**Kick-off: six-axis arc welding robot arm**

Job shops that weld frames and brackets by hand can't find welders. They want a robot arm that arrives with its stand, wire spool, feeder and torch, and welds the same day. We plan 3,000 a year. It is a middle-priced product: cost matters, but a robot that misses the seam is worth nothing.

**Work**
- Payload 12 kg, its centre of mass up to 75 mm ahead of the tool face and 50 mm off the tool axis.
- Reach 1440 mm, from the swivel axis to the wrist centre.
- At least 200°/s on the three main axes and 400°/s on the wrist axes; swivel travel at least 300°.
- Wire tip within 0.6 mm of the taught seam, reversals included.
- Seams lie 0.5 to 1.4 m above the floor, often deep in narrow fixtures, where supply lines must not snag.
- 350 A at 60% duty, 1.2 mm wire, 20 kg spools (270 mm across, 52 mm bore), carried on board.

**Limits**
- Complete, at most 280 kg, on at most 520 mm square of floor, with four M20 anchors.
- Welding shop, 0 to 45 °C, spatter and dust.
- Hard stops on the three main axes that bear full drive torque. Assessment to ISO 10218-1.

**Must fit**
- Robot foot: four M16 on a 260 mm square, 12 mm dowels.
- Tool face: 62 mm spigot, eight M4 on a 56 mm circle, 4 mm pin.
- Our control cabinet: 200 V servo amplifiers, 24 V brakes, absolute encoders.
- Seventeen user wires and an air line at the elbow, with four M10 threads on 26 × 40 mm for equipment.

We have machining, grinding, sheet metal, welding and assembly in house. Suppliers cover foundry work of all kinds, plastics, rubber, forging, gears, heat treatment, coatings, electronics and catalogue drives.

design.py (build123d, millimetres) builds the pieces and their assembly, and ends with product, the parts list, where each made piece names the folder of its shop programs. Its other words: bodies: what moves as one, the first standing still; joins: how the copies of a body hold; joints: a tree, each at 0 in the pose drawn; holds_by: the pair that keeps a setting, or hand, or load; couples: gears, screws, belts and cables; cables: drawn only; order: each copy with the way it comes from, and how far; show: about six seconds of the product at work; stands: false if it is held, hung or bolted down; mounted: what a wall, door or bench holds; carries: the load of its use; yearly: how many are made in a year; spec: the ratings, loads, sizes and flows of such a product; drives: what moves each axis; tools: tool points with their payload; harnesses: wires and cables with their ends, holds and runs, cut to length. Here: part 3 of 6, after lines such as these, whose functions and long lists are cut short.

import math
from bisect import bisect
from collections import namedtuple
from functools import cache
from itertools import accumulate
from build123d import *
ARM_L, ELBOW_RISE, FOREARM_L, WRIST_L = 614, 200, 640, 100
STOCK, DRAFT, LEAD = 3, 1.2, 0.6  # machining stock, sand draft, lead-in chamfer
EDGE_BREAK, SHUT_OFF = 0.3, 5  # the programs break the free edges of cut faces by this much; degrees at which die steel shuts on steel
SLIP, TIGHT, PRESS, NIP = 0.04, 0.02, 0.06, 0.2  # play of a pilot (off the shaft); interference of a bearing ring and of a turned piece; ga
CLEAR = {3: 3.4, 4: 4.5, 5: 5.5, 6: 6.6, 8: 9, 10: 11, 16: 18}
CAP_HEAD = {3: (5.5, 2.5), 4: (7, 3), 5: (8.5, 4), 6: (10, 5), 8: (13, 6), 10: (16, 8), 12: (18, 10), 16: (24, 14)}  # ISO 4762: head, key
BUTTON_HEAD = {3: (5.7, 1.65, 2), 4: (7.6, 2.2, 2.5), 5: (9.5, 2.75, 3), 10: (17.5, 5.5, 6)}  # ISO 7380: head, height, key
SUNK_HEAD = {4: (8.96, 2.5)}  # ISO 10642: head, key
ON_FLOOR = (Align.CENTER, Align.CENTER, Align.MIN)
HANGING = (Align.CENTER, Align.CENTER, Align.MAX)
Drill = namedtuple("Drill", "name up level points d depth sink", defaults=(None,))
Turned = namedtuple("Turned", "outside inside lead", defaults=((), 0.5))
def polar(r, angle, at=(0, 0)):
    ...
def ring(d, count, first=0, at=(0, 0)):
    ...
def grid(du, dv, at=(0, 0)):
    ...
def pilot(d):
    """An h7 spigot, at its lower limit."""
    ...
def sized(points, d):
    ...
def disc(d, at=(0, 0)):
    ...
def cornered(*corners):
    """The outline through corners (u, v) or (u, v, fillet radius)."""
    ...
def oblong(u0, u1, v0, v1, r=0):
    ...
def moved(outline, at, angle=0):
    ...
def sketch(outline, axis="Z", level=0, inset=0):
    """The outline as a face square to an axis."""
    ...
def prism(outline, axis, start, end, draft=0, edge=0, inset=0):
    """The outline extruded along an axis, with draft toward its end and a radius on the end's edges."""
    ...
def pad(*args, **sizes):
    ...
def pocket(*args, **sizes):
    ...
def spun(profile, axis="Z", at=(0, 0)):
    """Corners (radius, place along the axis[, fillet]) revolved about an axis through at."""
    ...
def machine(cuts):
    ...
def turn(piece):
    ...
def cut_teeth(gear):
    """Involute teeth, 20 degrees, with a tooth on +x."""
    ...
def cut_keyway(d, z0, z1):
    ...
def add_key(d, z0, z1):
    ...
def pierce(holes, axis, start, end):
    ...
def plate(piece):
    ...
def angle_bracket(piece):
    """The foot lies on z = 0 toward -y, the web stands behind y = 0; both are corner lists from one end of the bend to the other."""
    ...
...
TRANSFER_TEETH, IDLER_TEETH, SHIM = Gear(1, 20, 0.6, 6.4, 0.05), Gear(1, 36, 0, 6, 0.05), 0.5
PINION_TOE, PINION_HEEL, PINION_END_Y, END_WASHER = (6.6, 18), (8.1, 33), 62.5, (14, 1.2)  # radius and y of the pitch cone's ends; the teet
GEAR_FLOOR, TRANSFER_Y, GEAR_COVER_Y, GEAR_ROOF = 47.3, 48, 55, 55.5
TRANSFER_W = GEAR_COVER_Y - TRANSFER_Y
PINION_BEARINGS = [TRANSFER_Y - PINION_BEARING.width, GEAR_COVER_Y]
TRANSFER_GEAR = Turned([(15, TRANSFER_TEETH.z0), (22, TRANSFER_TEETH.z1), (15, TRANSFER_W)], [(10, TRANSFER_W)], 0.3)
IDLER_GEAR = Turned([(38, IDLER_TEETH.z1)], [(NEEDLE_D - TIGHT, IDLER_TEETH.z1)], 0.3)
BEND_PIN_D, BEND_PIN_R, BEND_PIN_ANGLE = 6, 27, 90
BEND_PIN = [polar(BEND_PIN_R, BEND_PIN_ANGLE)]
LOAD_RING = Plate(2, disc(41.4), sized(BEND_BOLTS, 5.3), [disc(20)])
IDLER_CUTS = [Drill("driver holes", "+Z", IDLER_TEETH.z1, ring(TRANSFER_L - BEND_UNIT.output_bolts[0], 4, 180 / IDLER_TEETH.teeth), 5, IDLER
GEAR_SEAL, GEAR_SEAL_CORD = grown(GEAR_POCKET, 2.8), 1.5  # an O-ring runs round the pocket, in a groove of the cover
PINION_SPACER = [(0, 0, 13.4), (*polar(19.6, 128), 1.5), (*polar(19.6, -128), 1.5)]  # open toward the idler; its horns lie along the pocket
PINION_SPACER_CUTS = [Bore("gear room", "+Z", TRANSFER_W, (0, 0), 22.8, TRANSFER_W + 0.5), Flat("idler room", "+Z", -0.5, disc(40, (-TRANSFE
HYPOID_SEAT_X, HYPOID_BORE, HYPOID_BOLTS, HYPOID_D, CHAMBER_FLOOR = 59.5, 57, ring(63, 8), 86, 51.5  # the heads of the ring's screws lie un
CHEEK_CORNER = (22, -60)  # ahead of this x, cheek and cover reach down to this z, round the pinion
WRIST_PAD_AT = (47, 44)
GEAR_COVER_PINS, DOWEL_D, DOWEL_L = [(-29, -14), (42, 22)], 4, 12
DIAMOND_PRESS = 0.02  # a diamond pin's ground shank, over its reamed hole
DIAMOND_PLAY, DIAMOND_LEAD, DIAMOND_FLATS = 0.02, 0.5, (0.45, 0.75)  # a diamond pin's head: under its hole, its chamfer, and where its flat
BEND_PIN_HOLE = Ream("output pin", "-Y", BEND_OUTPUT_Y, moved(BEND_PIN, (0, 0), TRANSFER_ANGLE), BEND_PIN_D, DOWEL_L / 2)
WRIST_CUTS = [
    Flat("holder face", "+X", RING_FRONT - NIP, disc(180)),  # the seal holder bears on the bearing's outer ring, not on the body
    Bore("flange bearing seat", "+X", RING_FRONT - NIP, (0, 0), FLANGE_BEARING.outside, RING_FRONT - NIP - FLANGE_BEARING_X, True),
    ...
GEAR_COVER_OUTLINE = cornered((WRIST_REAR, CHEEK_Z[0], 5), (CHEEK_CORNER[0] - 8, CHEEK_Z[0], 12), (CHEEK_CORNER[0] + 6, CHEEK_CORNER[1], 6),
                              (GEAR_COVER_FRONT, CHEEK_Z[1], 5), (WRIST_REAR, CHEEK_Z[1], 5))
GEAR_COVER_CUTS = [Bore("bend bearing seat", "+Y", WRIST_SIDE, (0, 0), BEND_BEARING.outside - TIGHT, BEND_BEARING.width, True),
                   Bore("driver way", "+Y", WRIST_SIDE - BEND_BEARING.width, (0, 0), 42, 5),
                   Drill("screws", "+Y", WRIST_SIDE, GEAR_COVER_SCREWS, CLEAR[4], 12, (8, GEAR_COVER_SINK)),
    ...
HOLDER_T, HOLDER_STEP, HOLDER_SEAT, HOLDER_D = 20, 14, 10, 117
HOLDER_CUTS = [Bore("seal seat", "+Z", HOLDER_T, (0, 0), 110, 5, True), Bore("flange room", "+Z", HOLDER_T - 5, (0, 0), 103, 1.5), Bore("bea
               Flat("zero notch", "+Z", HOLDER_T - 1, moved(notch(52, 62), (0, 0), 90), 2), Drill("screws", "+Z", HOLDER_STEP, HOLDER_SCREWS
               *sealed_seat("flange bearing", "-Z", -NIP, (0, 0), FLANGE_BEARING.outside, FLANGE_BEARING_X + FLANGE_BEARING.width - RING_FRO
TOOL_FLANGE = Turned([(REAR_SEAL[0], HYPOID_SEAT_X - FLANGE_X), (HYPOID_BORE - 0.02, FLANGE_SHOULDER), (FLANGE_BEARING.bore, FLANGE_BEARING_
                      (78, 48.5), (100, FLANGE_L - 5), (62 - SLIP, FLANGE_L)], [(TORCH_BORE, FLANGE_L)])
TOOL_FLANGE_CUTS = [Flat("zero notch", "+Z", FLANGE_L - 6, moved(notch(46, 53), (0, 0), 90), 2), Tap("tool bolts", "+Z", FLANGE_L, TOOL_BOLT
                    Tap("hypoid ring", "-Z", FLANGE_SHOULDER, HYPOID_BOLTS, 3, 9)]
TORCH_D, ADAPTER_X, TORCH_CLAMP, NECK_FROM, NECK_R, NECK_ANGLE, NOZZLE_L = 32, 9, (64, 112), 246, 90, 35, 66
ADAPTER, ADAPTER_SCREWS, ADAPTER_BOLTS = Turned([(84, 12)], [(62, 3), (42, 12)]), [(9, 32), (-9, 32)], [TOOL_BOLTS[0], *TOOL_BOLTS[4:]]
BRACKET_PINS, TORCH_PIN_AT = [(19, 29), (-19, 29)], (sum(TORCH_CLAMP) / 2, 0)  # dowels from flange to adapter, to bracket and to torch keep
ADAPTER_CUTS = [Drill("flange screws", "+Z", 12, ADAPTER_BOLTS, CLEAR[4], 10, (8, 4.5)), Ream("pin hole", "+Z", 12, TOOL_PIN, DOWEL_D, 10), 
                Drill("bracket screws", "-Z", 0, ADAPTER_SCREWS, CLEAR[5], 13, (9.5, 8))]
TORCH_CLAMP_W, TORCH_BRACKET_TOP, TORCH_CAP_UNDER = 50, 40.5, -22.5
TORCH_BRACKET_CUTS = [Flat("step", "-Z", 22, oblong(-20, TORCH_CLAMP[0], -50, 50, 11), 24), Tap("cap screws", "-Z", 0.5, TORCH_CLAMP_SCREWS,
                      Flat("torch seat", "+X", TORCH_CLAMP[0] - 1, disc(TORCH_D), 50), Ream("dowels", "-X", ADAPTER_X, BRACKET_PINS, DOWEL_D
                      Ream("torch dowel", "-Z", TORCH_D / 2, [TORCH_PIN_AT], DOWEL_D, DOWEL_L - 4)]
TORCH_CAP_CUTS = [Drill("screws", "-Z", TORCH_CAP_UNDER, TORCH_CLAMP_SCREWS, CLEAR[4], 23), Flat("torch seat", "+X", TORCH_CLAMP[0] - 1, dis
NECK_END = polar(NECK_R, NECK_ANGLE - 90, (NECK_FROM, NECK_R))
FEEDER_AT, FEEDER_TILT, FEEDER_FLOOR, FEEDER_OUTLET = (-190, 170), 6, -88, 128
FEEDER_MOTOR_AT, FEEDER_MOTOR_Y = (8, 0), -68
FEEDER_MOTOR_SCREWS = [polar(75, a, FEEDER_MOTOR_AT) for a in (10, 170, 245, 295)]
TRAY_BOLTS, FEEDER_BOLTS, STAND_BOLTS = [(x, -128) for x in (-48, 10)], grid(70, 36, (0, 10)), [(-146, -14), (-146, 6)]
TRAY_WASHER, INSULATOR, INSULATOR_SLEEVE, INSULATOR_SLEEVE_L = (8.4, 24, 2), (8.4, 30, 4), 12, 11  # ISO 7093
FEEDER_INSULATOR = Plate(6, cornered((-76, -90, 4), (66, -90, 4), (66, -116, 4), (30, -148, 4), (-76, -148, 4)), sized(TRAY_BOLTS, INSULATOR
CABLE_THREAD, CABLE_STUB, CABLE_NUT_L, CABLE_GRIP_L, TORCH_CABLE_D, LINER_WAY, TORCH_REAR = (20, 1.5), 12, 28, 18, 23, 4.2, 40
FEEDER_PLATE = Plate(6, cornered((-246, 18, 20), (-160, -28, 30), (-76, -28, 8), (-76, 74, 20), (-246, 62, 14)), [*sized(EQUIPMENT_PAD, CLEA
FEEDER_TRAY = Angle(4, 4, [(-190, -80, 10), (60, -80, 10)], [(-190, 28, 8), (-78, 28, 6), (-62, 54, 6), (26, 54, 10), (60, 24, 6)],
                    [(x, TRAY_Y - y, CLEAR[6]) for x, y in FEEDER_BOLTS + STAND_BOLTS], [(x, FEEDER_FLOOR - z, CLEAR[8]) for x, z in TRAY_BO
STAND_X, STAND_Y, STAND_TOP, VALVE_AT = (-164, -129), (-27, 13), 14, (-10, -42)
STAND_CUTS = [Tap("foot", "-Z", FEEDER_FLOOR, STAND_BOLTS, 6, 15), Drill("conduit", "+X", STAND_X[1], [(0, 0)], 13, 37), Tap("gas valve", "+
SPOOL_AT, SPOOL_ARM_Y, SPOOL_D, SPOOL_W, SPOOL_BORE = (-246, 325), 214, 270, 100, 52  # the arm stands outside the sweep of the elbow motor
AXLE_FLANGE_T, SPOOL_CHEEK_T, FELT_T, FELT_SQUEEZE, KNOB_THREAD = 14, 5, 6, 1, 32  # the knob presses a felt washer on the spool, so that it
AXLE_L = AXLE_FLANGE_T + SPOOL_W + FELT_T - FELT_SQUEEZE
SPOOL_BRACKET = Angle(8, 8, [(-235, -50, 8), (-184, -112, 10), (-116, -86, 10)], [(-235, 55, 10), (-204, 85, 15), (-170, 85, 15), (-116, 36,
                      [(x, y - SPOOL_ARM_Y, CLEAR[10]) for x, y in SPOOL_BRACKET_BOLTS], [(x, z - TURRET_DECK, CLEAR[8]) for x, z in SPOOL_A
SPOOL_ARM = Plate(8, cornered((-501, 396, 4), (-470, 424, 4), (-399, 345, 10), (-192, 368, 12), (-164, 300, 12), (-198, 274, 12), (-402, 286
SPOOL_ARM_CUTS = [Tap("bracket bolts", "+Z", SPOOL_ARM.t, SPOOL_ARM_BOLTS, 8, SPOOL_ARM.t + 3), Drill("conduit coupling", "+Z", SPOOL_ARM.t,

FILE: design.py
@cache
def elbow_outside():
    r = DRUM_D / 2
    ear = [(0, 0, 60), (20, 60, 20), (*ELBOW_BUFFERS[1], STOP_BOSS_D / 2 + 1), (-114, 28, 16), (-114, -16, 16)]
    with BuildPart() as p:
        add(spun([(0, DRUM_REAR - STOCK), (r, DRUM_REAR - STOCK), (r, DRUM_FRONT + STOCK), (0, DRUM_FRONT + STOCK)], "X", DRUM_AT))
        add(flowing(NECK_ROWS))
        pad(disc(148), "Y", 0, ELBOW_RIGHT - STOCK, DRAFT)
        pad(moved(oblong(-59, 59, -59, 59, 16), (0, 0), 45), "Y", 0, ELBOW_LEFT + STOCK, DRAFT)
        pad(disc(148), "Y", 0, ELBOW_LEFT - 10, DRAFT, 4)
        pad(ear, "Y", 0, -32, DRAFT, 4)
        pad(oblong(-126, -56, -26, 38, 10), "Y", -26, ELBOW_RIGHT - STOCK, DRAFT)
        for at in ELBOW_BUFFERS:
            pad(disc(STOP_BOSS_D, at), "Y", -10, STOP_SEAT_Y - STOCK, DRAFT)
        pad(moved(oblong(62, 124, -18, 18, 6), (0, 0), ELBOW_ZERO_ANGLE), "Y", 0, -38, DRAFT, 3)  # zero lug
        pad(CASING, "Y", 0, CASING_Y - STOCK, DRAFT, inset=-2.6)
        pad(cornered((64, 240, 8), (128, 240, 8), (128, 275, 8), (108, 292, 20), (64, 292, 16)), "Y", 0, 42, DRAFT, 5, inset=-2.6)
        for at in (ELBOW_SOCKET_AT, ELBOW_AIR_AT, MOTOR_LEAD_AT):
            pad(disc(22, at), "X", 68, CASING_REAR - 1.5)
        for side in (1, -1):
            pocket(cornered((104, 120, 5), (172, 120, 5), (122, 82, 5)), "Y", side * 70, side * 44, 8, inset=-4)  # the flat for the casting's number
        pad(disc(70, CORE_COVER_AT), "Y", 0, CORE_COVER_Y + STOCK, DRAFT)
    return p.part


@cache
def elbow_rooms():
    """The drum's bore, the connector room of the casing, the hollow of the neck and the bore of the hub"""
    with BuildPart() as drum:
        add(spun([(0, DRUM_REAR - 8), (73, DRUM_REAR - 8), (73, GEARHEAD_X - STOCK), (38, GEARHEAD_X - STOCK), (38, ROLL_WALL_X + STOCK), (58, ROLL_WALL_X + STOCK),
                  (58, RETAINER_X + STOCK), (73, RETAINER_X + STOCK), (73, DRUM_FRONT + 8), (0, DRUM_FRONT + 8)], "X", DRUM_AT))
        pierce(sized(moved(DRUM_COVER_SCREWS, DRUM_AT), 12), "X", DRUM_REAR - 8, DRUM_REAR + 18)
        pad(moved(oblong(-30, 30, -30, 30, 9), ROLL_MOTOR_AT), "X", DRUM_REAR - 8, GEARHEAD_X - STOCK)
        pad(disc(GEARHEAD.spigot - 2 * STOCK, ROLL_MOTOR_AT), "X", GEARHEAD_X - STOCK, ROLL_WALL_X + 1)
        pad(disc(54, ROLL_MOTOR_AT), "X", ROLL_WALL_X + 0.5, ROLL_BEARING_X - 3)  # the pinion's room
    with BuildPart() as casing:
        pad(CASING, "Y", CASING_Y - 8, -70, 1.5, inset=8)
        pocket(disc(DRUM_D + 2, DRUM_AT), "X", 40, 240)
        pocket(oblong(50, 230, 178, 257.5, 6), "Y", -60, SHELF_Y - 2, 1.5)
        pocket(disc(13, ELBOW_EARTH_AT), "Y", SHELF_Y, ELBOW_EARTH_Y - 2, 1.5)
        for at in CASING_SCREWS:
            pocket(disc(16, at), "Y", -60, CASING_Y - 8, 1.5)
        pocket(moved(oblong(-70, 23, -13, 13, 8), CASING_CLAMP_AT, SPOUT_ANGLE), "Y", -115, CASING_Y - 8)
    with BuildPart() as neck:
        add(flowing(NECK_ROOM, count=7))
        pad(disc(45, CORE_COVER_AT), "Y", CORE_COVER_Y + 8, 5, 1.5)
    hub = spun([(0, ELBOW_RIGHT - 8), (52, ELBOW_RIGHT - 8), (52, -15), (44.5, -15), (44.5, ELBOW_LEFT + 8), (0, ELBOW_LEFT + 8)], "Y")
    return [drum.part, casing.part, neck.part, hub]


def make_elbow_housing():
    with BuildPart() as p:
        add(elbow_outside())
        for room in elbow_rooms():
            add(room, mode=Mode.SUBTRACT)
        machine(ELBOW_CUTS)
    return p.part


@cache
def forearm_outside():
    with BuildPart() as p:
        for side in (1, -1):
            pad(FOREARM_SIDE, "Y", 0, side * (SIDE_Y + STOCK), DRAFT, inset=-1.8)
        add(spun([(0, 226), (DRUM_D / 2 - 1, 226), (DRUM_D / 2 - 1, 243, 10), (50, 288, 80), (34, 345), (0, 345)], "X"))
        for side in (1, -1):
            add(belt_room(side), mode=Mode.SUBTRACT)
    return p.part


def belt_room(side):
    with BuildPart() as p:
        pad(FOREARM_SIDE, "Y", side * (SIDE_Y + STOCK), side * (FLOOR_Y + 2), 2, inset=RIM - 1)
        for x, z, _ in SIDE_SCREWS:
            pocket(disc(11.5, (x, z)), "Y", side * FLOOR_Y, side * (SIDE_Y + STOCK), 2)
    return p.part


@cache
def wrist_motor_room():
    with BuildPart() as p:
        for side, at, hatch in ((-1, BEND_MOTOR_AT, (266, 326)), (1, FLANGE_MOTOR_AT, (360, 394))):
            pad(oblong(258, 399, 32, 83, 8), "Y", 0, side * (FLOOR_Y - 7), DRAFT)
            for x0, x1 in ((at[0] - 25, at[0] + 25), hatch):
                pad(oblong(x0, x1, 35, 79, 5), "Y", side * (FLOOR_Y - 8), side * (FLOOR_Y + 2), DRAFT)
    return p.part


@cache
def forearm_casting():
    with BuildPart() as p:
        add(forearm_outside())
        pocket(FORK, "Z", -85, 105)
        fillet(p.edges(Select.NEW), FORK_EDGE)
        add(flowing(TUNNEL_ROWS, at=Plane.XY), mode=Mode.SUBTRACT)  # for the torch cable
        add(wrist_motor_room(), mode=Mode.SUBTRACT)
    return p.part


def make_forearm():
    with BuildPart() as p:
        add(forearm_casting())
        machine([*FOREARM_CUTS, ROOT_HOLE])
    return p.part

def drafted(start, end, high=65):
    """A slab seen from its edge, whose faces lean in from the parting."""
    lean = high * math.tan(math.radians(DRAFT))
    return cornered((start, 0), (start + lean, -high), (end - lean, -high), (end, 0), (end - lean, high), (start + lean, high))


@cache
def wrist_outside():
    with BuildPart() as p:
        add(prism(WRIST_RING, "X", RING_FRONT + STOCK + 1, RING_REAR - 4, edge=7) & prism(drafted(RING_REAR - 3.6, RING_FRONT + STOCK), "Y", -70, 70)
            & prism(drafted(-70, GEAR_COVER_Y + STOCK), "X", 0, 100))
        add(prism(disc(88), "Y", -WRIST_SIDE - STOCK - 1, -24.6, edge=5) & prism(drafted(-WRIST_SIDE - STOCK, -25), "X", -50, 50))
        for cheek, neck in zip(CHEEK_Z, (-30, 30)):
            pad(oblong(WRIST_REAR, RING_FRONT + STOCK - 0.5, 25, GEAR_COVER_Y + STOCK + 1, 4), "Z", 0, cheek, DRAFT, 2)
            pad(oblong(10, 50, -60, -27, 6), "Z", 0, neck, DRAFT, 4)
        pad(oblong(WRIST_PAD_AT[0] - 9, WRIST_PAD_AT[0] + 9, 30, GEAR_COVER_Y + STOCK + 0.5, 2), "Z", 0, WRIST_PAD_AT[1] + 11, DRAFT, 0.8)
        x, z = CHEEK_CORNER
        add(prism(oblong(x - 12, RING_FRONT + STOCK - 0.8, 25.3, GEAR_COVER_Y + STOCK + 0.7, 4), "Z", 0, z, DRAFT, 2) & prism(cornered((x - 22, z + 22), (x + 20, z - 11), (90, z - 11), (90, z + 22)), "Y", 20, 70))
    return p.part


def wrist_room():
    return spun([(0, 23), (21, 23), (21, 41), (31, 41), (31, 56), (42, 56), (42, RING_FRONT + 8), (0, RING_FRONT + 8)], "X")


def make_wrist_body():
    with BuildPart() as p:
        add(wrist_outside())
        add(wrist_room(), mode=Mode.SUBTRACT)
        machine([*WRIST_CUTS, BEND_PIN_HOLE])
    return p.part


# ================================================================ die-cast covers: each is its outside less its room (wall > 0)
def screw_notch(at, way, wall):
    return [(*at, 4.6 + wall), (*polar(20, way, at), 5.6 + wall)]


def side_cover_form(side, wall=0):
    seat_y, top_y = side * SIDE_Y, side * (SIDE_Y + SIDE_COVER_H)
    with BuildPart() as p:
        pad(FOREARM_SIDE, "Y", seat_y, top_y - side * wall, 6, 10 - wall, inset=wall)
        add([prism(screw_notch((x, z), way, wall), "Y", top_y + side, seat_y + side * (-1 if wall else 4), 2, 0.6) for x, z, way in SIDE_SCREWS], mode=Mode.SUBTRACT)
    return p.part


def side_cover_cuts(side):
    return [Drill("screws", "+Y" if side > 0 else "-Y", side * (SIDE_Y + 4), [s[:2] for s in SIDE_SCREWS], CLEAR[4], 5)]


def make_right_cover():
    with BuildPart() as p:
        add(side_cover_form(-1))
        add(side_cover_form(-1, CAST_WALL), mode=Mode.SUBTRACT)
        machine(side_cover_cuts(-1))
    return p.part


def make_left_cover():
    with BuildPart() as p:
        add(make_right_cover())
        mirror(about=Plane.XZ, mode=Mode.REPLACE)
        machine([ZERO_PLUG_HOLE])
    return p.part


def harness_cover_form(wall=0):
    with BuildPart() as p:
        pad(oblong(-COVER_L / 2, COVER_L / 2, -COVER_W / 2, COVER_W / 2, 12), "Z", 0, COVER_H - wall, 5, 8 - wall, inset=wall)
        if wall:
            pad(cornered((-27, 0), (27, 0), (25, COVER_H - 3.5, 18), (-25, COVER_H - 3.5, 18)), "X", -COVER_L / 2 - 2, COVER_L / 2 + 2)
            for at in HARNESS_COVER_CUTS[1].points:
                pocket(disc(10, at), "Z", COVER_H, COVER_H - 8, 3)
        add([prism(screw_notch((x, y), math.copysign(90, y), 0.6 * wall), "Z", COVER_H + 1, -1 if wall else 4, 1.2, 0.5) for x, y in COVER_SCREWS], mode=Mode.SUBTRACT)
    return p.part


def make_harness_cover():
    with BuildPart() as p:
        add(harness_cover_form())
        add(harness_cover_form(CAST_WALL), mode=Mode.SUBTRACT)
        machine(HARNESS_COVER_CUTS)
    return p.part


def elbow_cover_form(wall=0):
    skirt = cornered((64, 125, 18), (218, 125, 58), (218, 275, 50), (64, 275, 24))
    spout = cornered((wall - 32, CASING_Y), (32 - wall, CASING_Y), (28 - wall, ELBOW_COVER_Y + 1 + wall, 27 - wall), (wall - 28, ELBOW_COVER_Y + 1 + wall, 27 - wall))
    mouth = Plane((0, ELBOW_COVER_Y, -2), z_dir=(0, *polar(1, 90 - SHUT_OFF))) if wall else Plane.XY  # the core ends beyond the spout, on a leaning face
    with BuildPart() as p:
        loft([sketch(skirt, "Y", CASING_Y, 1 + wall), sketch(skirt, "Y", -160 + wall / 2, 4 + wall), sketch(ELBOW_COVER_TOP, "Y", ELBOW_COVER_Y + wall, wall / 2)], ruled=True)
        pad(CASING, "Y", CASING_Y, CASING_Y - 12 + wall, 2, inset=wall)
        add(Pos(SPOUT_AT[0], 0, SPOUT_AT[1]) * Rot(0, 90 - SPOUT_ANGLE, 0) * prism(spout, "Z", -SPOUT_L, SPOUT_L).split(mouth))
        ways = [math.degrees(math.atan2(z - ELBOW_RISE, x - 141)) for x, z in CASING_SCREWS]
        add([prism(screw_notch(at, way, wall + 1), "Y", ELBOW_COVER_Y, CASING_Y + (1 if wall else -4), 1.5, 0.6) for at, way in zip(CASING_SCREWS, ways)], mode=Mode.SUBTRACT)
    return p.part


def make_elbow_cover():
    with BuildPart() as p:
        add(elbow_cover_form())
        add(elbow_cover_form(CAST_WALL), mode=Mode.SUBTRACT)
        machine(ELBOW_COVER_CUTS)
    return p.part


def drum_cover_form(wall=0):
    x, r = DRUM_REAR, DRUM_D / 2
    profile = [(37.5, x), (r - wall, x), (r - wall - 1, x - 12 + wall, 3), (38.5, x - 15 + wall)] if wall else [(29, x), (r, x), (r - 1, x - 12, 5), (39, x - 15), (38, x - 20), (32.5, x - 20), (32, x - 13), (29.6, x - 13)]
    with BuildPart() as p:
        add(spun(profile, "X"))
        pocket(moved(oblong(-40, 32, -32, 32, 8), (ROLL_MOTOR_AT[0], ROLL_MOTOR_AT[1] - ELBOW_RISE)), "X", x - 21, x + 1, 2, inset=-wall - 0.5)
        add([prism(screw_notch(at, math.degrees(math.atan2(at[1], at[0])), wall), "X", x - 21, x + (1 if wall else -4), 2, 0.5) for at in DRUM_COVER_SCREWS], mode=Mode.SUBTRACT)
    return p.part


def make_drum_cover():
    with BuildPart() as p:
        add(drum_cover_form())
        add(drum_cover_form(CAST_WALL), mode=Mode.SUBTRACT)
        machine(DRUM_COVER_CUTS)
    return p.part


# ================================================================ sheet and plate
def flat_piece(piece, cuts=()):
    with BuildPart() as p:
        plate(piece)
        machine(cuts)
    return p.part


def bent_piece(piece, cuts=()):
    with BuildPart() as p:
        angle_bracket(piece)
        machine(cuts)
    return p.part


def make_floor_plate():
    return flat_piece(FLOOR_PLATE, [FLOOR_PLATE_HOLES])


def make_top_plate():
    return flat_piece(TOP_PLATE, TOP_PLATE_CUTS)


@cache
def make_gusset():
    return flat_piece(GUSSET)


def make_column():
    with BuildPart() as p:
        with BuildSketch():
            Circle(COLUMN_D / 2)
            Circle(COLUMN_D / 2 - COLUMN_WALL, mode=Mode.SUBTRACT)
        extrude(amount=COLUMN_L)
    return p.part


def make_connector_plate():
    return flat_piece(CONNECTOR_PLATE, CONNECTOR_PLATE_CUTS)


def make_battery_hatch():
    return flat_piece(BATTERY_HATCH)


def make_battery_board():
    return flat_piece(BATTERY_BOARD)


def make_turret_cover():
    return flat_piece(TURRET_COVER, TURRET_COVER_CUTS)


def make_hub_cap():
    return flat_piece(HUB_CAP)


def make_core_cover():
    return flat_piece(CORE_COVER)


@cache
def make_motor_mount():
    return flat_piece(MOTOR_MOUNT, MOTOR_MOUNT_CUTS)


@cache
def make_side_gasket():
    with BuildPart() as p:
        pad(FOREARM_SIDE, "Z", 0, GASKET_T)
        pocket(FOREARM_SIDE, "Z", 0, GASKET_T, inset=GASKET_W)
        for x, z, way in SIDE_SCREWS:
            pad(disc(GASKET_EYE, polar(-1, way, (x, z))), "Z", 0, GASKET_T)
        pierce([(x, z, CLEAR[4]) for x, z, _ in SIDE_SCREWS], "Z", 0, GASKET_T)
    return p.part


@cache
def make_zero_plate():
    return flat_piece(ZERO_PLATE)


def make_zero_fork():
    return flat_piece(ZERO_FORK)


def make_load_ring():
    return flat_piece(LOAD_RING)


def make_zero_strip():
    return flat_piece(ZERO_STRIP)


def make_feeder_insulator():
    return flat_piece(FEEDER_INSULATOR)


def make_feeder_plate():
    return flat_piece(FEEDER_PLATE)


def make_spool_arm():
    return flat_piece(SPOOL_ARM, SPOOL_ARM_CUTS)


def make_harness_bracket():
    return bent_piece(HARNESS_BRACKET, HARNESS_BRACKET_CUTS)


def make_feeder_tray():
    return bent_piece(FEEDER_TRAY)


def make_spool_bracket():
    return bent_piece(SPOOL_BRACKET)


# ================================================================ turned and milled pieces
def make_cable_tube():
    with BuildPart() as p:
        turn(CABLE_TUBE)
    return p.part


def make_guide_tube():
    with BuildPart() as p:
        turn(GUIDE_TUBE)
        pocket(disc(TORCH_BORE), "Z", 0, GUIDE_TUBE.outside[-1][1])
    return p.part


def make_stop_pin():
    with BuildPart() as p:
        turn(STOP_PIN)
        machine(STOP_PIN_CUTS)
    return p.part


def stop_dog_casting():
    with BuildPart() as p:
        pad(DOG_OUTLINE, "Z", DOG_TOP - DOG_FOOT, DOG_TOP + 1)
        pad(cornered(*[(*polar(r, side * FINGER_ANGLE), 1) for r, side in zip(DOG_FINGER_R + DOG_FINGER_R[::-1], (1, 1, -1, -1))]), "Z", DOG_TOP - DOG_H, DOG_TOP - DOG_FOOT)
        for x, y in DOG_BOLTS:
            pocket([(x, y, 7.5), (0.85 * x, 0.85 * y, 7.5)], "Z", DOG_TOP - DOG_FOOT, DOG_TOP - DOG_WEB)
    return p.part


def make_stop_dog():
    with BuildPart() as p:
        add(stop_dog_casting())
        machine(DOG_CUTS)
    return p.part


def make_swivel_gear():
    with BuildPart() as p:
        turn(SWIVEL_GEAR)
        machine(SWIVEL_GEAR_CUTS)
        cut_teeth(SWIVEL_GEAR_TEETH)
    return p.part


def make_swivel_pinion():
    with BuildPart() as p:
        turn(SWIVEL_PINION)
        cut_keyway(SWIVEL_MOTOR.shaft, 0, SWIVEL_PINION.outside[-1][1])
        cut_teeth(SWIVEL_PINION_TEETH)
    return p.part


def make_roll_gear():
    with BuildPart() as p:
        turn(ROLL_GEAR)
        machine(ROLL_GEAR_CUTS)
        cut_teeth(ROLL_GEAR_TEETH)
    return p.part


def make_roll_pinion():
    with BuildPart() as p:
        turn(ROLL_PINION)
        cut_keyway(GEARHEAD.shaft, 0, ROLL_PINION.outside[-1][1])
        cut_teeth(ROLL_PINION_TEETH)
    return p.part


def make_roll_hub():
    with BuildPart() as p:
        turn(ROLL_HUB)
        machine(ROLL_HUB_CUTS)
    return p.part


def make_roll_retainer():
    with BuildPart() as p:
        turn(ROLL_RETAINER)
        machine(ROLL_RETAINER_CUTS)
    return p.part


@cache
def make_transfer_gear():
    with BuildPart() as p:
        turn(TRANSFER_GEAR)
        cut_keyway(10, 0, TRANSFER_W)
        cut_teeth(TRANSFER_TEETH)
    return p.part


def make_idler_gear():
    with BuildPart() as p:
        turn(IDLER_GEAR)
        machine(IDLER_CUTS)
        cut_teeth(IDLER_TEETH)
    return p.part


def make_pinion_spacer():
    with BuildPart() as p:
        pad(PINION_SPACER, "Z", 0, TRANSFER_W)
        machine(PINION_SPACER_CUTS)
    return p.part


def make_gear_cover():
    with BuildPart() as p:
        pad(GEAR_COVER_OUTLINE, "Y", GEAR_COVER_Y, WRIST_SIDE)
        machine(GEAR_COVER_CUTS)
    return p.part


def pulley(piece, teeth):
    with BuildPart() as p:
        turn(piece)
        cut_keyway(piece.inside[0][0], 0, piece.outside[-1][1])
        with BuildSketch(Plane.XY.offset(PULLEY_FLANGE)):
            with PolarLocations(pulley_d(teeth) / 2 - GROOVE_SINK, teeth):
                Circle(1)
                Rectangle(2, 2, align=(Align.MIN, Align.CENTER))
        extrude(amount=PULLEY_W, mode=Mode.SUBTRACT)
    return p.part


@cache
def make_motor_pulley():
    return pulley(MOTOR_PULLEY, MOTOR_PULLEY_TEETH)


@cache
def make_wrist_pulley():
    return pulley(WRIST_PULLEY, WRIST_PULLEY_TEETH)


def make_shaft_housing():
    with BuildPart() as p:
        turn(SHAFT_HOUSING)
        machine(SHAFT_HOUSING_CUTS)
    return p.part


def make_wrist_shaft():
    with BuildPart() as p:
        turn(WRIST_SHAFT)
        machine(WRIST_SHAFT_CUTS)
    return p.part


def make_tool_flange():
    with BuildPart() as p:
        turn(TOOL_FLANGE)
        machine(TOOL_FLANGE_CUTS)
    return p.part


def make_seal_holder():
    with BuildPart() as p:
        pad(WRIST_RING, "Z", 0, HOLDER_STEP)
        pad(disc(HOLDER_D), "Z", 0, HOLDER_T)
        machine(HOLDER_CUTS)
    return p.part


def make_torch_adapter():
    with BuildPart() as p:
        turn(ADAPTER)
        machine(ADAPTER_CUTS)
    return p.part


def make_torch_bracket():
    with BuildPart() as p:
        pad(oblong(-TORCH_CLAMP_W / 2, TORCH_CLAMP_W / 2, 0.5, TORCH_BRACKET_TOP), "X", ADAPTER_X, TORCH_CLAMP[1])
        machine(TORCH_BRACKET_CUTS)
    return p.part


def make_torch_cap():
    with BuildPart() as p:
        pad(oblong(-TORCH_CLAMP_W / 2, TORCH_CLAMP_W / 2, TORCH_CAP_UNDER, -0.5), "X", *TORCH_CLAMP)
        machine(TORCH_CAP_CUTS)
    return p.part


# ================================================================ bought: motors
def motor_flange_t(m):
    return m.flange // 10 + 1


def motor_flats(m):
    return min(m.flange - 2, m.circle - CAP_HEAD[m.bolt][0] - 5)


def motor_sockets(m):
    """Mouth and way out of the power socket and of the encoder socket."""
    r = motor_flats(m) / 2
    if m.flange > 60:
        return [((r + 8, 0, (m.frame + m.brake) / 2), "+X"), ((0.8 * r + 4, 0, m.brake + 14), "+X")]
    if m.flange == 60:
        return [((r + 2, 0, m.brake - 12), "+X"), ((r + 1, 0, m.brake + 12), "+X")]
    return [((x, 0, m.encoder), "+Z") for x in (-6.5, 6.5)]


@cache
def make_motor_stator(m):
    t, flats, corner = motor_flange_t(m), motor_flats(m), m.circle + 2.4 * m.bolt
    spigot_l = 5 if m.flange > 100 else 3 if m.flange > 40 else 2.5
    with BuildPart() as p:
        with BuildSketch():
            Rectangle(m.flange, m.flange)
            Circle(corner / 2, mode=Mode.INTERSECT)
        extrude(amount=t)
        with BuildSketch() as frame:
            RegularPolygon(flats / 2, 8, major_radius=False, rotation=22.5)
            fillet(frame.vertices(), flats / 12)
        extrude(amount=m.frame)
        pad(pilot(m.spigot), "Z", 0, -spigot_l)
        if m.flange > 60:
            with BuildSketch(Plane.XY.offset(t + 8)):
                with PolarLocations(flats / 2, 4), GridLocations(0, 10, 1, 4):
                    Rectangle(6, 4)
            extrude(amount=m.frame - t - 20, mode=Mode.SUBTRACT)
        pierce(sized(ring(m.circle, 4, 45), CLEAR[m.bolt]), "Z", 0, t)
        pocket(disc(m.shaft + 4.1), "Z", -spigot_l, m.frame)
        pocket(disc(m.flange / 2 + 1), "Z", t, m.frame - 6)
    return p.part

@cache
def make_motor_brake(m):
    r = motor_flats(m) / 2
    with BuildPart() as p:
        with BuildSketch(Plane.XY.offset(m.frame)):
            Circle(r)
        extrude(amount=m.brake - m.frame)
        if m.flange > 60:
            with BuildSketch(Plane.XY.offset(m.brake)):
                with PolarLocations(r, 24, 30, 312):
                    Rectangle(9, 6)
            extrude(amount=-0.6 * (m.brake - m.frame), mode=Mode.SUBTRACT)
        if m.flange > 40:
            (x, _, z), half = motor_sockets(m)[0][0], 14 if m.flange > 60 else 10
            pad(moved(oblong(-half, half, -half, half, 3), (0, z)), "X", r - 8, x)
        pocket(disc(m.shaft + 4.1), "Z", m.frame, m.brake)
        pocket(disc(m.flange / 2 + 1), "Z", m.frame + 3.7, m.frame + 8.3)
    return p.part


@cache
def make_motor_encoder(m):
    r = motor_flats(m) / 2
    with BuildPart() as p:
        if m.flange > 60:
            pad(cornered(*sized(ring(1.75 * r, 8, 22.5), 24)), "Z", m.brake, m.encoder - 8, 16, 3)
            pad(oblong(-0.42 * r, 0.42 * r, -0.3 * r, 0.3 * r, 3), "Z", m.encoder - 8, m.encoder, 3, 1)  # the encoder's cover, and its screws
            for at in grid(0.4 * r, 0.86 * r):
                pad(disc(5.5, at), "Z", m.encoder - 8, m.encoder - 5.5, edge=1)
        else:
            pad(oblong(-r + 1, r - 1, -r + 1, r - 1, 0.75 * r), "Z", m.brake, m.encoder, edge=2)
        if m.flange > 40:
            (x, _, z), _ = motor_sockets(m)[1]
            pad(disc(18 if m.flange > 60 else 13, (0, z)), "X", 0.5 * r, x)
        pocket(disc(m.flange / 2 + 1), "Z", m.brake, m.brake + 10)
    return p.part


@cache
def make_motor_rotor(m):
    """Shaft with its key, magnets, brake disc and encoder disc."""
    with BuildPart() as p:
        pad(disc(m.shaft - 0.01), "Z", -m.reach, 0)
        pad(disc(m.shaft + 4), "Z", -m.collar, m.brake + 6)
        for z0, z1 in ((motor_flange_t(m) + 0.2, m.frame - 6.2), (m.frame + 4, m.frame + 8), (m.brake + 4, m.brake + 6)):
            pad(disc(m.flange / 2), "Z", z0, z1)
        add_key(m.shaft, 0.5 - m.reach, -0.5 - m.collar)
        pocket(disc(END_SCREW[m.shaft]), "Z", -m.reach, 3 * END_SCREW[m.shaft] - m.reach)
    return p.part


# ================================================================ bought: reducers
def main_bearings(u, play=0):
    """The two rows of balls between case and carrier."""
    return [Pos(0, 0, z) * Solid.make_torus(u.carrier / 2, 3.5 + play) for z in (16, min(u.case_end, u.length) - 6)]


@cache
def make_reducer_case(u):
    circle, count, bolt = u.case_bolts
    with BuildPart() as p:
        pad(pilot(u.flange), "Z", u.flange_from, u.flange_to)
        pad(pilot(u.case), "Z", 10 if u is SWIVEL_UNIT else 7, u.case_end)
        pocket(disc(u.carrier + 0.1), "Z", 0, u.length + 6)
        add(main_bearings(u, 0.05), mode=Mode.SUBTRACT)
        pierce(sized(SWIVEL_CASE_BOLTS if u is SWIVEL_UNIT else ring(circle, count), CLEAR[bolt]), "Z", u.flange_from, u.flange_to)
        if u is SWIVEL_UNIT:
            pierce(sized(DOG_PINS, DOG_PIN_D), "Z", u.flange_from, u.flange_from + DOG_PIN_L / 2)
    return p.part


@cache
def make_reducer_carrier(u):
    circle, count, bolt = u.output_bolts
    with BuildPart() as p:
        pad(pilot(u.carrier), "Z", 0, u.length)
        if u is not BEND_UNIT:
            add(main_bearings(u))
        pierce(sized(ring(circle, count), bolt), "Z", 0, 2 * bolt + 1)
        if u is SWIVEL_UNIT:
            pocket(disc(62), "Z", 0, u.length)
            pocket(disc(88.1), "Z", 35, u.length)
            pocket(disc(100.1), "Z", 35, 50)
            pocket(disc(GREASE_WAY_D, GREASE_WAY_AT), "Z", 0, 40)
        elif u is BEND_UNIT:
            add(Pos(0, 0, u.length) * make_ring(49, 51, 18))  # the flexspline's cup
            pierce(sized(BEND_PIN, BEND_PIN_D), "Z", 0, DOWEL_L / 2 + 1)
        else:
            pocket(disc(26.5), "Z", 0, u.length)
            pocket(disc(36.5), "Z", 38, u.length)
    return p.part


def make_input_gear(m, motor_y):
    """Its hub goes over the motor's shaft and bears on the collar."""
    shaft_end, collar = motor_y - OUTPUT_Y - m.reach, motor_y - OUTPUT_Y - m.collar
    with BuildPart() as p:
        pad(disc(26), "Z", INPUT_GEAR_Z, collar)
        pad(disc(36), "Z", shaft_end - 5, collar)
        pocket(disc(m.shaft), "Z", shaft_end - 0.5, collar)
        cut_keyway(m.shaft, shaft_end - 0.5, collar)
        pocket(disc(CLEAR[6]), "Z", INPUT_GEAR_Z, collar)
    return p.part


def make_swivel_sleeve():
    top = SWIVEL_GEAR_Z - DECK_TOP
    with BuildPart() as p:
        pad(disc(88), "Z", 35.1, top)
        pad(disc(100), "Z", 35.1, 49.9)  # sun gear and its bearing
        pad(disc(70 - SLIP), "Z", top, top + 5)
        pocket(disc(64), "Z", 35, top + 5)
        pierce(sized(SWIVEL_GEAR_BOLTS, 4), "Z", top - 10, top)
    return p.part


def make_gearhead_case():
    g, m = GEARHEAD, ROLL_MOTOR
    with BuildPart() as p:
        with BuildSketch():
            Rectangle(m.flange, m.flange)
            Circle(m.circle / 2 + 1.2 * m.bolt, mode=Mode.INTERSECT)
        extrude(amount=g.length)
        pad(disc(g.spigot - SLIP / 2), "Z", 0, 1 - g.collar)  # g6
        pierce(sized(ring(m.circle, 4, 45), CLEAR[m.bolt]), "Z", 0, g.length)
        pocket(disc(22.1), "Z", -g.collar, g.length)
        pocket(disc(44.1), "Z", 4, 24)
        pocket(disc(m.spigot), "Z", g.length - 3.5, g.length)
    return p.part


def make_gearhead_output():
    g = GEARHEAD
    with BuildPart() as p:
        pad(disc(g.shaft - 0.01), "Z", -g.reach, 0)
        pad(disc(22), "Z", -g.collar, 5)
        pad(disc(44), "Z", 4.05, 23.95)  # planet carrier
        add_key(g.shaft, 0.5 - g.reach, -0.5 - g.collar)
        pocket(disc(END_SCREW[g.shaft]), "Z", -g.reach, 3 * END_SCREW[g.shaft] - g.reach)
    return p.part


def make_gearhead_input():
    g, m = GEARHEAD, ROLL_MOTOR
    with BuildPart() as p:
        pad(disc(22), "Z", 24.2, g.length - m.collar)
        pocket(disc(m.shaft), "Z", g.length - m.reach - 0.5, g.length)
        cut_keyway(m.shaft, g.length - m.reach - 0.5, g.length)
    return p.part


def make_bend_case():
    u = BEND_UNIT
    with BuildPart() as p:
        pad(disc(u.flange), "Z", u.flange_from, u.flange_to)
        pad(pilot(u.case), "Z", 6, u.case_end)
        pocket(disc(u.carrier + 0.1), "Z", 0, u.length + 0.1)
        pocket(disc(51.2), "Z", u.length, 32.1)
        pocket(disc(15.1), "Z", 20, u.flange_to)
        pierce(sized(ring(*u.case_bolts[:2]), CLEAR[3]), "Z", u.flange_from, u.flange_to)
    return p.part


def make_wave_generator():
    end = SHAFT_END_Y + BEND_OUTPUT_Y
    with BuildPart() as p:
        with BuildSketch(Plane.XY.offset(20.1)):
            Ellipse(24.3, 23.7)
        extrude(amount=11.8)
        pad(disc(15), "Z", 30, end - 10.5)
        pad(disc(10 - 0.02), "Z", 30, end)
        add_key(10, end - 9.5, end - 1)
        pocket(disc(4), "Z", end - 10, end)
    return p.part


def make_hypoid_ring():
    front, r, big = FLANGE_BEARING_X - SHIM, HYPOID_BORE / 2, HYPOID_D / 2
    with BuildPart() as p:
        add(spun([(r, HYPOID_SEAT_X), (35, HYPOID_SEAT_X), (35, 54.1), (big, 55.4), (big, front - 1), (38.5, front - 1), (38.5, front), (r, front)], "X"))
        pierce(sized(HYPOID_BOLTS, CLEAR[3]), "X", HYPOID_SEAT_X, front)
    return p.part


def make_hypoid_pinion():
    shoulder, end = PINION_BEARINGS[0], PINION_END_Y
    with BuildPart() as p:
        add(spun([(0, PINION_TOE[1]), PINION_TOE, PINION_HEEL, (6.5, PINION_HEEL[1]), (6.5, shoulder), (0, shoulder)]))
        pad(disc(PINION_BEARING.bore - 0.01), "Z", shoulder, end)
        pocket(sized(ring(GEAR_KEY[1] - 3, 2, 90, (0, SHAFT_Y + GEAR_KEY[0])), 1.5), "X", KEYSEAT, 6)
        pocket(disc(4), "Z", end - 9, end)
        pocket(disc(6.5), "Z", end - 1, end)
    return p.part


# ================================================================ bought: standard parts
@cache
def make_screw(kind, d, length):
    with BuildPart() as p:
        Cylinder(d / 2, length, align=HANGING)
        if kind == "ISO7380":
            head, high, key = BUTTON_HEAD[d]
            add(spun([(0, 0), (head / 2, 0), (head / 2, 0.2 * high), (0.28 * head, high, high), (0, high)]))
        elif kind == "ISO10642":
            head, key = SUNK_HEAD[d]
            high = (head - d) / 2
            Cone(d / 2, head / 2, high, align=HANGING)
        else:
            (head, key), high = CAP_HEAD[d], d
            Cylinder(head / 2, high, align=ON_FLOOR)
        with BuildSketch(Plane.XY.offset(0 if kind == "ISO10642" else high)):
            RegularPolygon(key / 2, 6, major_radius=False)
        extrude(amount=-0.55 * high, mode=Mode.SUBTRACT)
    return p.part


@cache
def make_ring(bore, outside, width):
    """A washer or, without a bore, a pin or cap."""
    with BuildPart() as p:
        Cylinder(outside / 2, width, align=ON_FLOOR)
        if bore:
            Hole(bore / 2)
    return p.part


def make_diamond_pin(d):
    """The round shank is pressed in below z = 0. The head bears on two lands along y only, and so leaves its distance from a pilot on the x axis free."""
    across, along = (d * share for share in DIAMOND_FLATS)
    with BuildPart() as p:
        Cylinder((d - DIAMOND_PLAY) / 2, DOWEL_L / 2, align=ON_FLOOR)
        chamfer(p.edges().sort_by(Axis.Z)[-1], DIAMOND_LEAD)
        add(prism(cornered((across, 0), (0, along), (-across, 0), (0, -along)), "Z", 0, DOWEL_L / 2), mode=Mode.INTERSECT)
        Cylinder((d + DIAMOND_PRESS) / 2, DOWEL_L / 2, align=HANGING)
    return p.part


def make_end_washer():
    (d, t), r = END_WASHER, SUNK_HEAD[4][0] / 2
    with BuildPart() as p:
        add(spun([(r - t, 0), (d / 2, 0), (d / 2, t), (r, t)]))
    return p.part


def make_zero_plug():
    with BuildPart() as p:
        pad(disc(ZERO_PIN + 0.2), "Z", 0, -ZERO_PLUG_L, edge=1)
        pad(disc(9), "Z", 0, 1.5, edge=0.8)
    return p.part


def make_snap_ring(bore, outside, width):
    with BuildPart() as p:
        add(make_ring(bore, outside, width))
        pocket(oblong(0, outside, -3, 3), "Z", 0, width)
    return p.part


def raceway(b, play=0):
    """The row of balls or rollers, as one ring."""
    r, half = (b.bore + b.outside) / 4, (b.outside - b.bore) / 7 + play
    return spun([(r - half, b.width / 2), (r, b.width / 2 - half), (r + half, b.width / 2), (r, b.width / 2 + half)]) if b.rollers else Pos(0, 0, b.width / 2) * Solid.make_torus(r, half)


def make_inner_ring(b):
    with BuildPart() as p:
        add(make_ring(b.bore, (2 * b.bore + b.outside) / 3, b.width))
        add(raceway(b))
    return p.part


def make_outer_ring(b):
    with BuildPart() as p:
        add(make_ring((b.bore + 2 * b.outside) / 3, b.outside, b.width))
        add(Pos(0, 0, 0.3) * make_ring((2 * b.bore + b.outside) / 3 + 0.1, b.outside, b.width - 0.6))  # seals
        add(raceway(b, 0.04), mode=Mode.SUBTRACT)
    return p.part


@cache
def make_oil_seal(bore, outside, width):
    r, big = bore / 2, outside / 2
    with BuildPart() as p:
        add(spun([(r + 0.6, 0), (big, 0), (big, width), (big - 1.4, width), (big - 1.4, 1.6), (r + 2, 1.6), (r + 1.6, width - 0.5), (r, width - 0.5), (r, width - 1.5)]))
    return p.part


@cache
def make_key(length):
    with BuildPart() as p:
        with BuildSketch():
            SlotOverall(length, 3)
        extrude(amount=3)
    return p.part


@cache
def make_o_ring(bore, cord):
    with BuildPart() as p:
        Torus((bore + cord) / 2, cord / 2)
    return p.part


def make_gear_seal():
    path = sketch(GEAR_SEAL).outer_wire()
    with BuildPart() as p:
        with BuildSketch(Plane(path @ 0, x_dir=(0, 0, 1), z_dir=path % 0)):
            Circle(GEAR_SEAL_CORD / 2)
        sweep(path=path)
    return p.part


@cache
def make_lock_nut():
    with BuildPart() as p:
        pad(cornered(*ring(15, 6)), "Z", 0, 6.8)
        pad(disc(12.2), "Z", 6.8, 9.2, edge=1)
        Hole(4)
    return p.part


@cache
def make_insulating_bush():
    with BuildPart() as p:
        Cylinder(INSULATOR[1] / 2, INSULATOR[2], align=ON_FLOOR)
        Cylinder(INSULATOR_SLEEVE / 2, INSULATOR_SLEEVE_L, align=HANGING)
        Hole(INSULATOR[0] / 2)
    return p.part


@cache
def make_grease_plug():
    with BuildPart() as p:
        pad(disc(14), "Z", 0, 4, edge=1)
        Cylinder(5, 8, align=HANGING)
        pocket(cornered(*ring(5.8, 6)), "Z", 0, 4)
    return p.part


@cache
def make_spacer():
    with BuildPart() as p:
        pad(cornered(*ring(6.3, 6)), "Z", 0, SPACER_L)
        Hole(1.5)
    return p.part


@cache
def make_pad(length, width, t):
    with BuildPart() as p:
        pad(oblong(-length / 2, length / 2, -width / 2, width / 2, 1), "Z", 0, t)
    return p.part


def make_weld_socket():
    with BuildPart() as p:
        Cylinder(WELD_THREAD[0] / 2, WELD_SOCKET_L, align=HANGING)
        pad(cornered(*ring(42, 6)), "Z", 0, 6)
        pad(disc(32), "Z", 6, 16, edge=2)
        pocket(disc(TWIST_LOCK[0]), "Z", -4, 16)
    return p.part


def make_weld_plug():
    with BuildPart() as p:
        add(spun([(0, -3), (TWIST_LOCK[0] / 2, -3), (TWIST_LOCK[0] / 2, 16), (15, 16), (15, 55, 8), (10, WELD_PLUG_L), (0, WELD_PLUG_L)]))
    return p.part


def make_belt(motor_at):
    path = [(*WRIST_AT, pulley_d(WRIST_PULLEY_TEETH) / 2), (*motor_at, pulley_d(MOTOR_PULLEY_TEETH) / 2)]
    with BuildPart() as p:
        pad(path, "Z", 0, BELT_W, inset=-1.3)
        pocket(path, "Z", 0, BELT_W, inset=-0.02)
    return p.part


def make_clamp(c):
    with BuildPart() as p:
        pad(sized([*c.screws, (0, 0)][:2], 7.5), "Z", 0, c.foot)
        pad([(0, c.height, c.bore / 2 + 2), (-7, 0, 0), (7, 0, 0)], "X", -7, 7)
        pocket(disc(c.bore, (0, c.height)), "X", -8, 8)
        pierce(sized(c.screws, CLEAR[5]), "Z", 0, c.foot)
    return p.part


def make_base_clamp():
    c = BASE_CLAMP
    with BuildPart() as p:
        pad(sized(c.screws, 7.5), "Z", 0, c.foot)
        pad(cornered((-28, 0), (28, 0), (28, c.height + 15, 10), (-28, c.height + 15, 10)), "X", -7, 7)
        pierce([(y, c.height, bore) for y, bore in zip(BASE_CLAMP_Y, c.bore)], "X", -8, 8)
        pierce(sized(c.screws, 5), "Z", 0, c.foot)
    return p.part


@cache
def make_boot_clamp():
    c = ARM_CLAMP
    with BuildPart() as p:
        pad(sized(c.screws, 7.5), "Z", 0, c.foot)
        for bore, ends in ((c.bore, GRIP), (BOOT_D + 1, CUFF)):
            pad([(0, c.height, bore / 2 + 2), (-7, 0, 0), (7, 0, 0)], "X", *ends)
            pocket(disc(bore, (0, c.height)), "X", *ends)
        pierce(sized(c.screws, CLEAR[5]), "Z", 0, c.foot)
    return p.part


def make_tube_clamp():
    with BuildPart() as p:
        pad(disc(GUIDE_TUBE_D + 1.6), "X", -TUBE_CLAMP_W / 2, TUBE_CLAMP_W / 2)
        pad([(*WIRE_WAY_AT, WRIST_LEAD_D / 2 + 1.8), (-8, 25, 0), (8, 25, 0)], "X", -TUBE_CLAMP_W / 2, TUBE_CLAMP_W / 2)
        pierce([(0, 0, GUIDE_TUBE_D), (*WIRE_WAY_AT, WRIST_LEAD_D)], "X", -TUBE_CLAMP_W / 2, TUBE_CLAMP_W / 2)
    return p.part


@cache
def make_grommet(bore):
    with BuildPart() as p:
        Cylinder(7.2, 9, align=HANGING)
        Cylinder(7.6, 2, align=ON_FLOOR)
        Hole(bore / 2)
    return p.part


@cache
def make_tube_bush():
    with BuildPart() as p:
        r, catch = CABLE_TUBE_BORE / 2, BUSH_GROOVE[0] + 0.2
        add(spun([(0, 0), (r, 0), (r, -catch), (r + 0.5, -catch), (r, 0.2 - BUSH_GROOVE[1]), (r - 0.4, -9), (0, -9)]))
        Cylinder(CABLE_TUBE_D / 2 - 0.5, 3, align=ON_FLOOR)
        Hole(CABLE_TUBE_BORE / 2 - 1.5)
        fillet(p.faces().sort_by(Axis.Z)[-1].inner_wires()[0].edges(), 2.5)
    return p.part


@cache
def make_panel_socket():
    with BuildPart() as p:
        pad(oblong(-21.5, 21.5, -46.5, 46.5, 4), "Z", 0, 4)
        pad(oblong(-20, 20, -36, 36, 4), "Z", 0, 24)
        pad(sized(HOOD_SCREWS, 5), "Z", 0, 24)
        pierce(sized(HOOD_SCREWS, 4), "Z", 14, 24)
        pad(oblong(-17, 17, -33, 33, 3), "Z", 0, -12)
        pocket(oblong(-17, 17, -33, 33, 3), "Z", 12, 24)
        pierce(sized(SOCKET_SCREWS, CLEAR[4]), "Z", 0, 4)
    return p.part


@cache
def make_hood():
    """With its insert, and a cable gland at the top."""
    with BuildPart() as p:
        pad(oblong(-16.9, 16.9, -32.9, 32.9, 3), "Z", 12, 24)
        pad(oblong(-21.5, 21.5, -36.5, 36.5, 5), "Z", 24, 76, 3, 3)
        pad(sized(HOOD_SCREWS, 5), "Z", 24, 28)
        pierce(sized(HOOD_SCREWS, CLEAR[4]), "Z", 24, 28)
        pad(cornered(*ring(36, 6)), "Z", 76, 86)
        pad(disc(30), "Z", 86, HOOD_L, edge=4)
    return p.part


@cache
def make_round_socket():
    with BuildPart() as p:
        Cylinder(8, 14, align=HANGING)
        pad(cornered(*ring(22, 6)), "Z", 0, 3)
        Cylinder(8.5, 14, align=ON_FLOOR)
    return p.part


def make_gas_port():
    with BuildPart() as p:
        Cylinder(8, 28)
        pad(cornered(*ring(24, 6)), "Z", 0, 6)
        Hole(2)
    return p.part


@cache
def make_air_port():
    with BuildPart() as p:
        Cylinder(8, 14, align=HANGING)
        pad(cornered(*ring(24, 6)), "Z", 0, 14)
        Hole(2.5)
        pocket(disc(16.7), "Z", 4, 14)  # Rc 3/8
    return p.part


def make_battery_holder():
    with BuildPart() as p:
        pad(oblong(-CELL_L / 2 - 2, CELL_L / 2 + 2, -8, 8, 1), "Z", 0, HOLDER_FOOT + 4)
        pad(disc(CELL_D + 2.8, (0, CELL_Z)), "X", -15, 15)
        pocket(disc(CELL_D, (0, CELL_Z)), "X", -CELL_L / 2 - 0.2, CELL_L / 2 + 0.2)
        pocket(oblong(-20, 20, -20, 20), "Z", CELL_Z + 4, 2 * CELL_Z)
        pierce(sized(BOARD_SCREWS, 3), "Z", 0, HOLDER_FOOT + 4)
    return p.part


def make_battery():
    with BuildPart() as p:
        pad(disc(CELL_D, (0, CELL_Z)), "X", -CELL_L / 2, CELL_L / 2)
    return p.part


# ================================================================ bought: welding equipment
def make_torch_body():
    with BuildPart() as p:
        bore, stub, rear = LINER_WAY / 2, CABLE_THREAD[0] / 2, TORCH_REAR - CABLE_STUB
        add(spun([(bore, rear), (stub, rear), (stub, 58), (TORCH_D / 2, 58), (TORCH_D / 2, 134), (14, 136), (14, 174), (18, 176), (18, 198), (11, 202), (11, 228), (bore, 228)], "X"))
        pocket(disc(DOWEL_D + 0.02, TORCH_PIN_AT), "Z", TORCH_D / 2 - 4.5, TORCH_D / 2)  # locating hole in the jacket
    return p.part


def make_torch_neck():
    with BuildPart() as p:
        with BuildLine(Plane.XZ):
            Line((228, 0), (NECK_FROM, 0))
            CenterArc((NECK_FROM, NECK_R), NECK_R, -90, NECK_ANGLE)
            Line(NECK_END, polar(12, NECK_ANGLE, NECK_END))
        with BuildSketch(Plane.YZ.offset(228)):
            Circle(8.5)
            Circle(LINER_WAY / 2, mode=Mode.SUBTRACT)
        sweep()
    return p.part


def make_torch_nozzle():
    """Gas nozzle and contact tip."""
    with BuildPart() as p:
        add(spun([(0.7, 0), (11, 0), (11, 44), (8.5, NOZZLE_L), (7.2, NOZZLE_L), (9, 44), (9, 20), (4, 20), (4, 56), (2.5, NOZZLE_L), (0.7, NOZZLE_L)]))
    return p.part


def make_feeder_body():
    with BuildPart() as p:
        pad(cornered((-60, FEEDER_FLOOR), (60, FEEDER_FLOOR), (96, -40, 10), (96, 40, 10), (-72, 40, 10), (-72, -40, 10)), "Y", -26, 40, edge=3)
        pad(disc(12, (-48, 12)), "Z", 40, 70)
        pad(disc(26, (-48, 12)), "Z", 66, 96, edge=3)  # pressure knob
        for at in grid(62, 40, (14, 0)):
            pad(disc(38, at), "Y", 40, 48, edge=2)  # feed rolls
        pad(disc(16), "X", -72, -116)
        pocket(disc(3), "X", -116, 96)
        pocket(disc(16), "X", 78, 96)
        pierce(sized(FEEDER_MOTOR_SCREWS, 4), "Y", -26, -14)
        pierce(sized(FEEDER_BOLTS, 6), "Z", FEEDER_FLOOR, FEEDER_FLOOR + 14)
    return p.part


def make_feeder_rim():
    with BuildPart() as p:
        pad(disc(168, FEEDER_MOTOR_AT), "Y", -26, -46, edge=3)
        pocket(disc(138.2, FEEDER_MOTOR_AT), "Y", -26, -46)
        pocket(disc(143.2, FEEDER_MOTOR_AT), "Y", -26, -32)  # clamps the motor's flange
        machine([Drill("screws", "-Y", -46, FEEDER_MOTOR_SCREWS, CLEAR[4], 21, (7.5, 4))])
    return p.part


def make_feeder_motor():
    with BuildPart() as p:
        pad(disc(138, FEEDER_MOTOR_AT), "Y", -46, FEEDER_MOTOR_Y, 20, 5)
        for at in ring(128, 4, 45, FEEDER_MOTOR_AT):
            pad(disc(7, at), "Y", -46, FEEDER_MOTOR_Y + 2, edge=1.5)  # the screws of its shell
        pad(disc(138, FEEDER_MOTOR_AT), "Y", -32, -46)
        pad(disc(143, FEEDER_MOTOR_AT), "Y", -26, -32)
    return p.part


def make_feeder_outlet():
    with BuildPart() as p:
        pad(oblong(-15, 15, -15, 15, 4), "X", 96, FEEDER_OUTLET - 1)
        pad(disc(CABLE_THREAD[0]), "X", 96, FEEDER_OUTLET + CABLE_STUB)
        pad(disc(16), "X", 82, 96)
        pocket(disc(LINER_WAY), "X", 82, FEEDER_OUTLET + CABLE_STUB)
        pocket(disc(8, (112, 0)), "Y", -15, -2.4)
    return p.part


@cache
def make_cable_nut():
    """With the cone into which the cable's ropes are crimped, which the nut draws against the end of the stub, and a cuff that grips the cable's sleeve."""
    with BuildPart() as p:
        turn(Turned([(34, CABLE_NUT_L), (29, CABLE_NUT_L + CABLE_GRIP_L)], [(CABLE_THREAD[0], CABLE_STUB), (LINER_WAY, CABLE_NUT_L), (TORCH_CABLE_D, CABLE_NUT_L + CABLE_GRIP_L)], 1))
    return p.part


def make_inlet_stand():
    with BuildPart() as p:
        pad(oblong(*STAND_X, *STAND_Y), "Z", FEEDER_FLOOR, STAND_TOP)
        machine(STAND_CUTS)
    return p.part


def make_gas_valve():
    with BuildPart() as p:
        pad(oblong(-12, 12, -25, 25, 4), "Z", 0, 3)
        pad(oblong(-14, 14, -15, 15, 4), "Z", 0, 24, edge=2)
        pierce(sized(ring(40, 2, 90), CLEAR[4]), "Z", 0, 3)
    return p.part


def make_spool_axle():
    with BuildPart() as p:
        Cylinder(48, AXLE_FLANGE_T, align=ON_FLOOR)
        Cylinder(SPOOL_BORE / 2 - 0.2, AXLE_L, align=ON_FLOOR)
        pierce([(0, 0, 8), *sized(ring(76, 2), 8)], "Z", 0, AXLE_FLANGE_T)
        pocket(disc(16), "Z", AXLE_L - KNOB_THREAD - 3, AXLE_L)
    return p.part


def make_spool_nut():
    with BuildPart() as p:
        Cylinder(8, KNOB_THREAD, align=HANGING)
        Cylinder(38, 5, align=ON_FLOOR)
        pad(cornered(*sized(ring(60, 6), 6)), "Z", 0, 20, edge=2)
    return p.part


def make_spool():
    r, big = SPOOL_BORE / 2, SPOOL_D / 2
    with BuildPart() as p:
        add(spun([(r, 0), (big, 0), (big, SPOOL_CHEEK_T), (85, SPOOL_CHEEK_T), (85, SPOOL_W - SPOOL_CHEEK_T), (big, SPOOL_W - SPOOL_CHEEK_T), (big, SPOOL_W), (r, SPOOL_W)]))
        for k in range(6):
            pocket(moved([(46, 0, 10), (64, 0, 14)], (0, 0), 60 * k), "Z", 6, SPOOL_W)
    return p.part
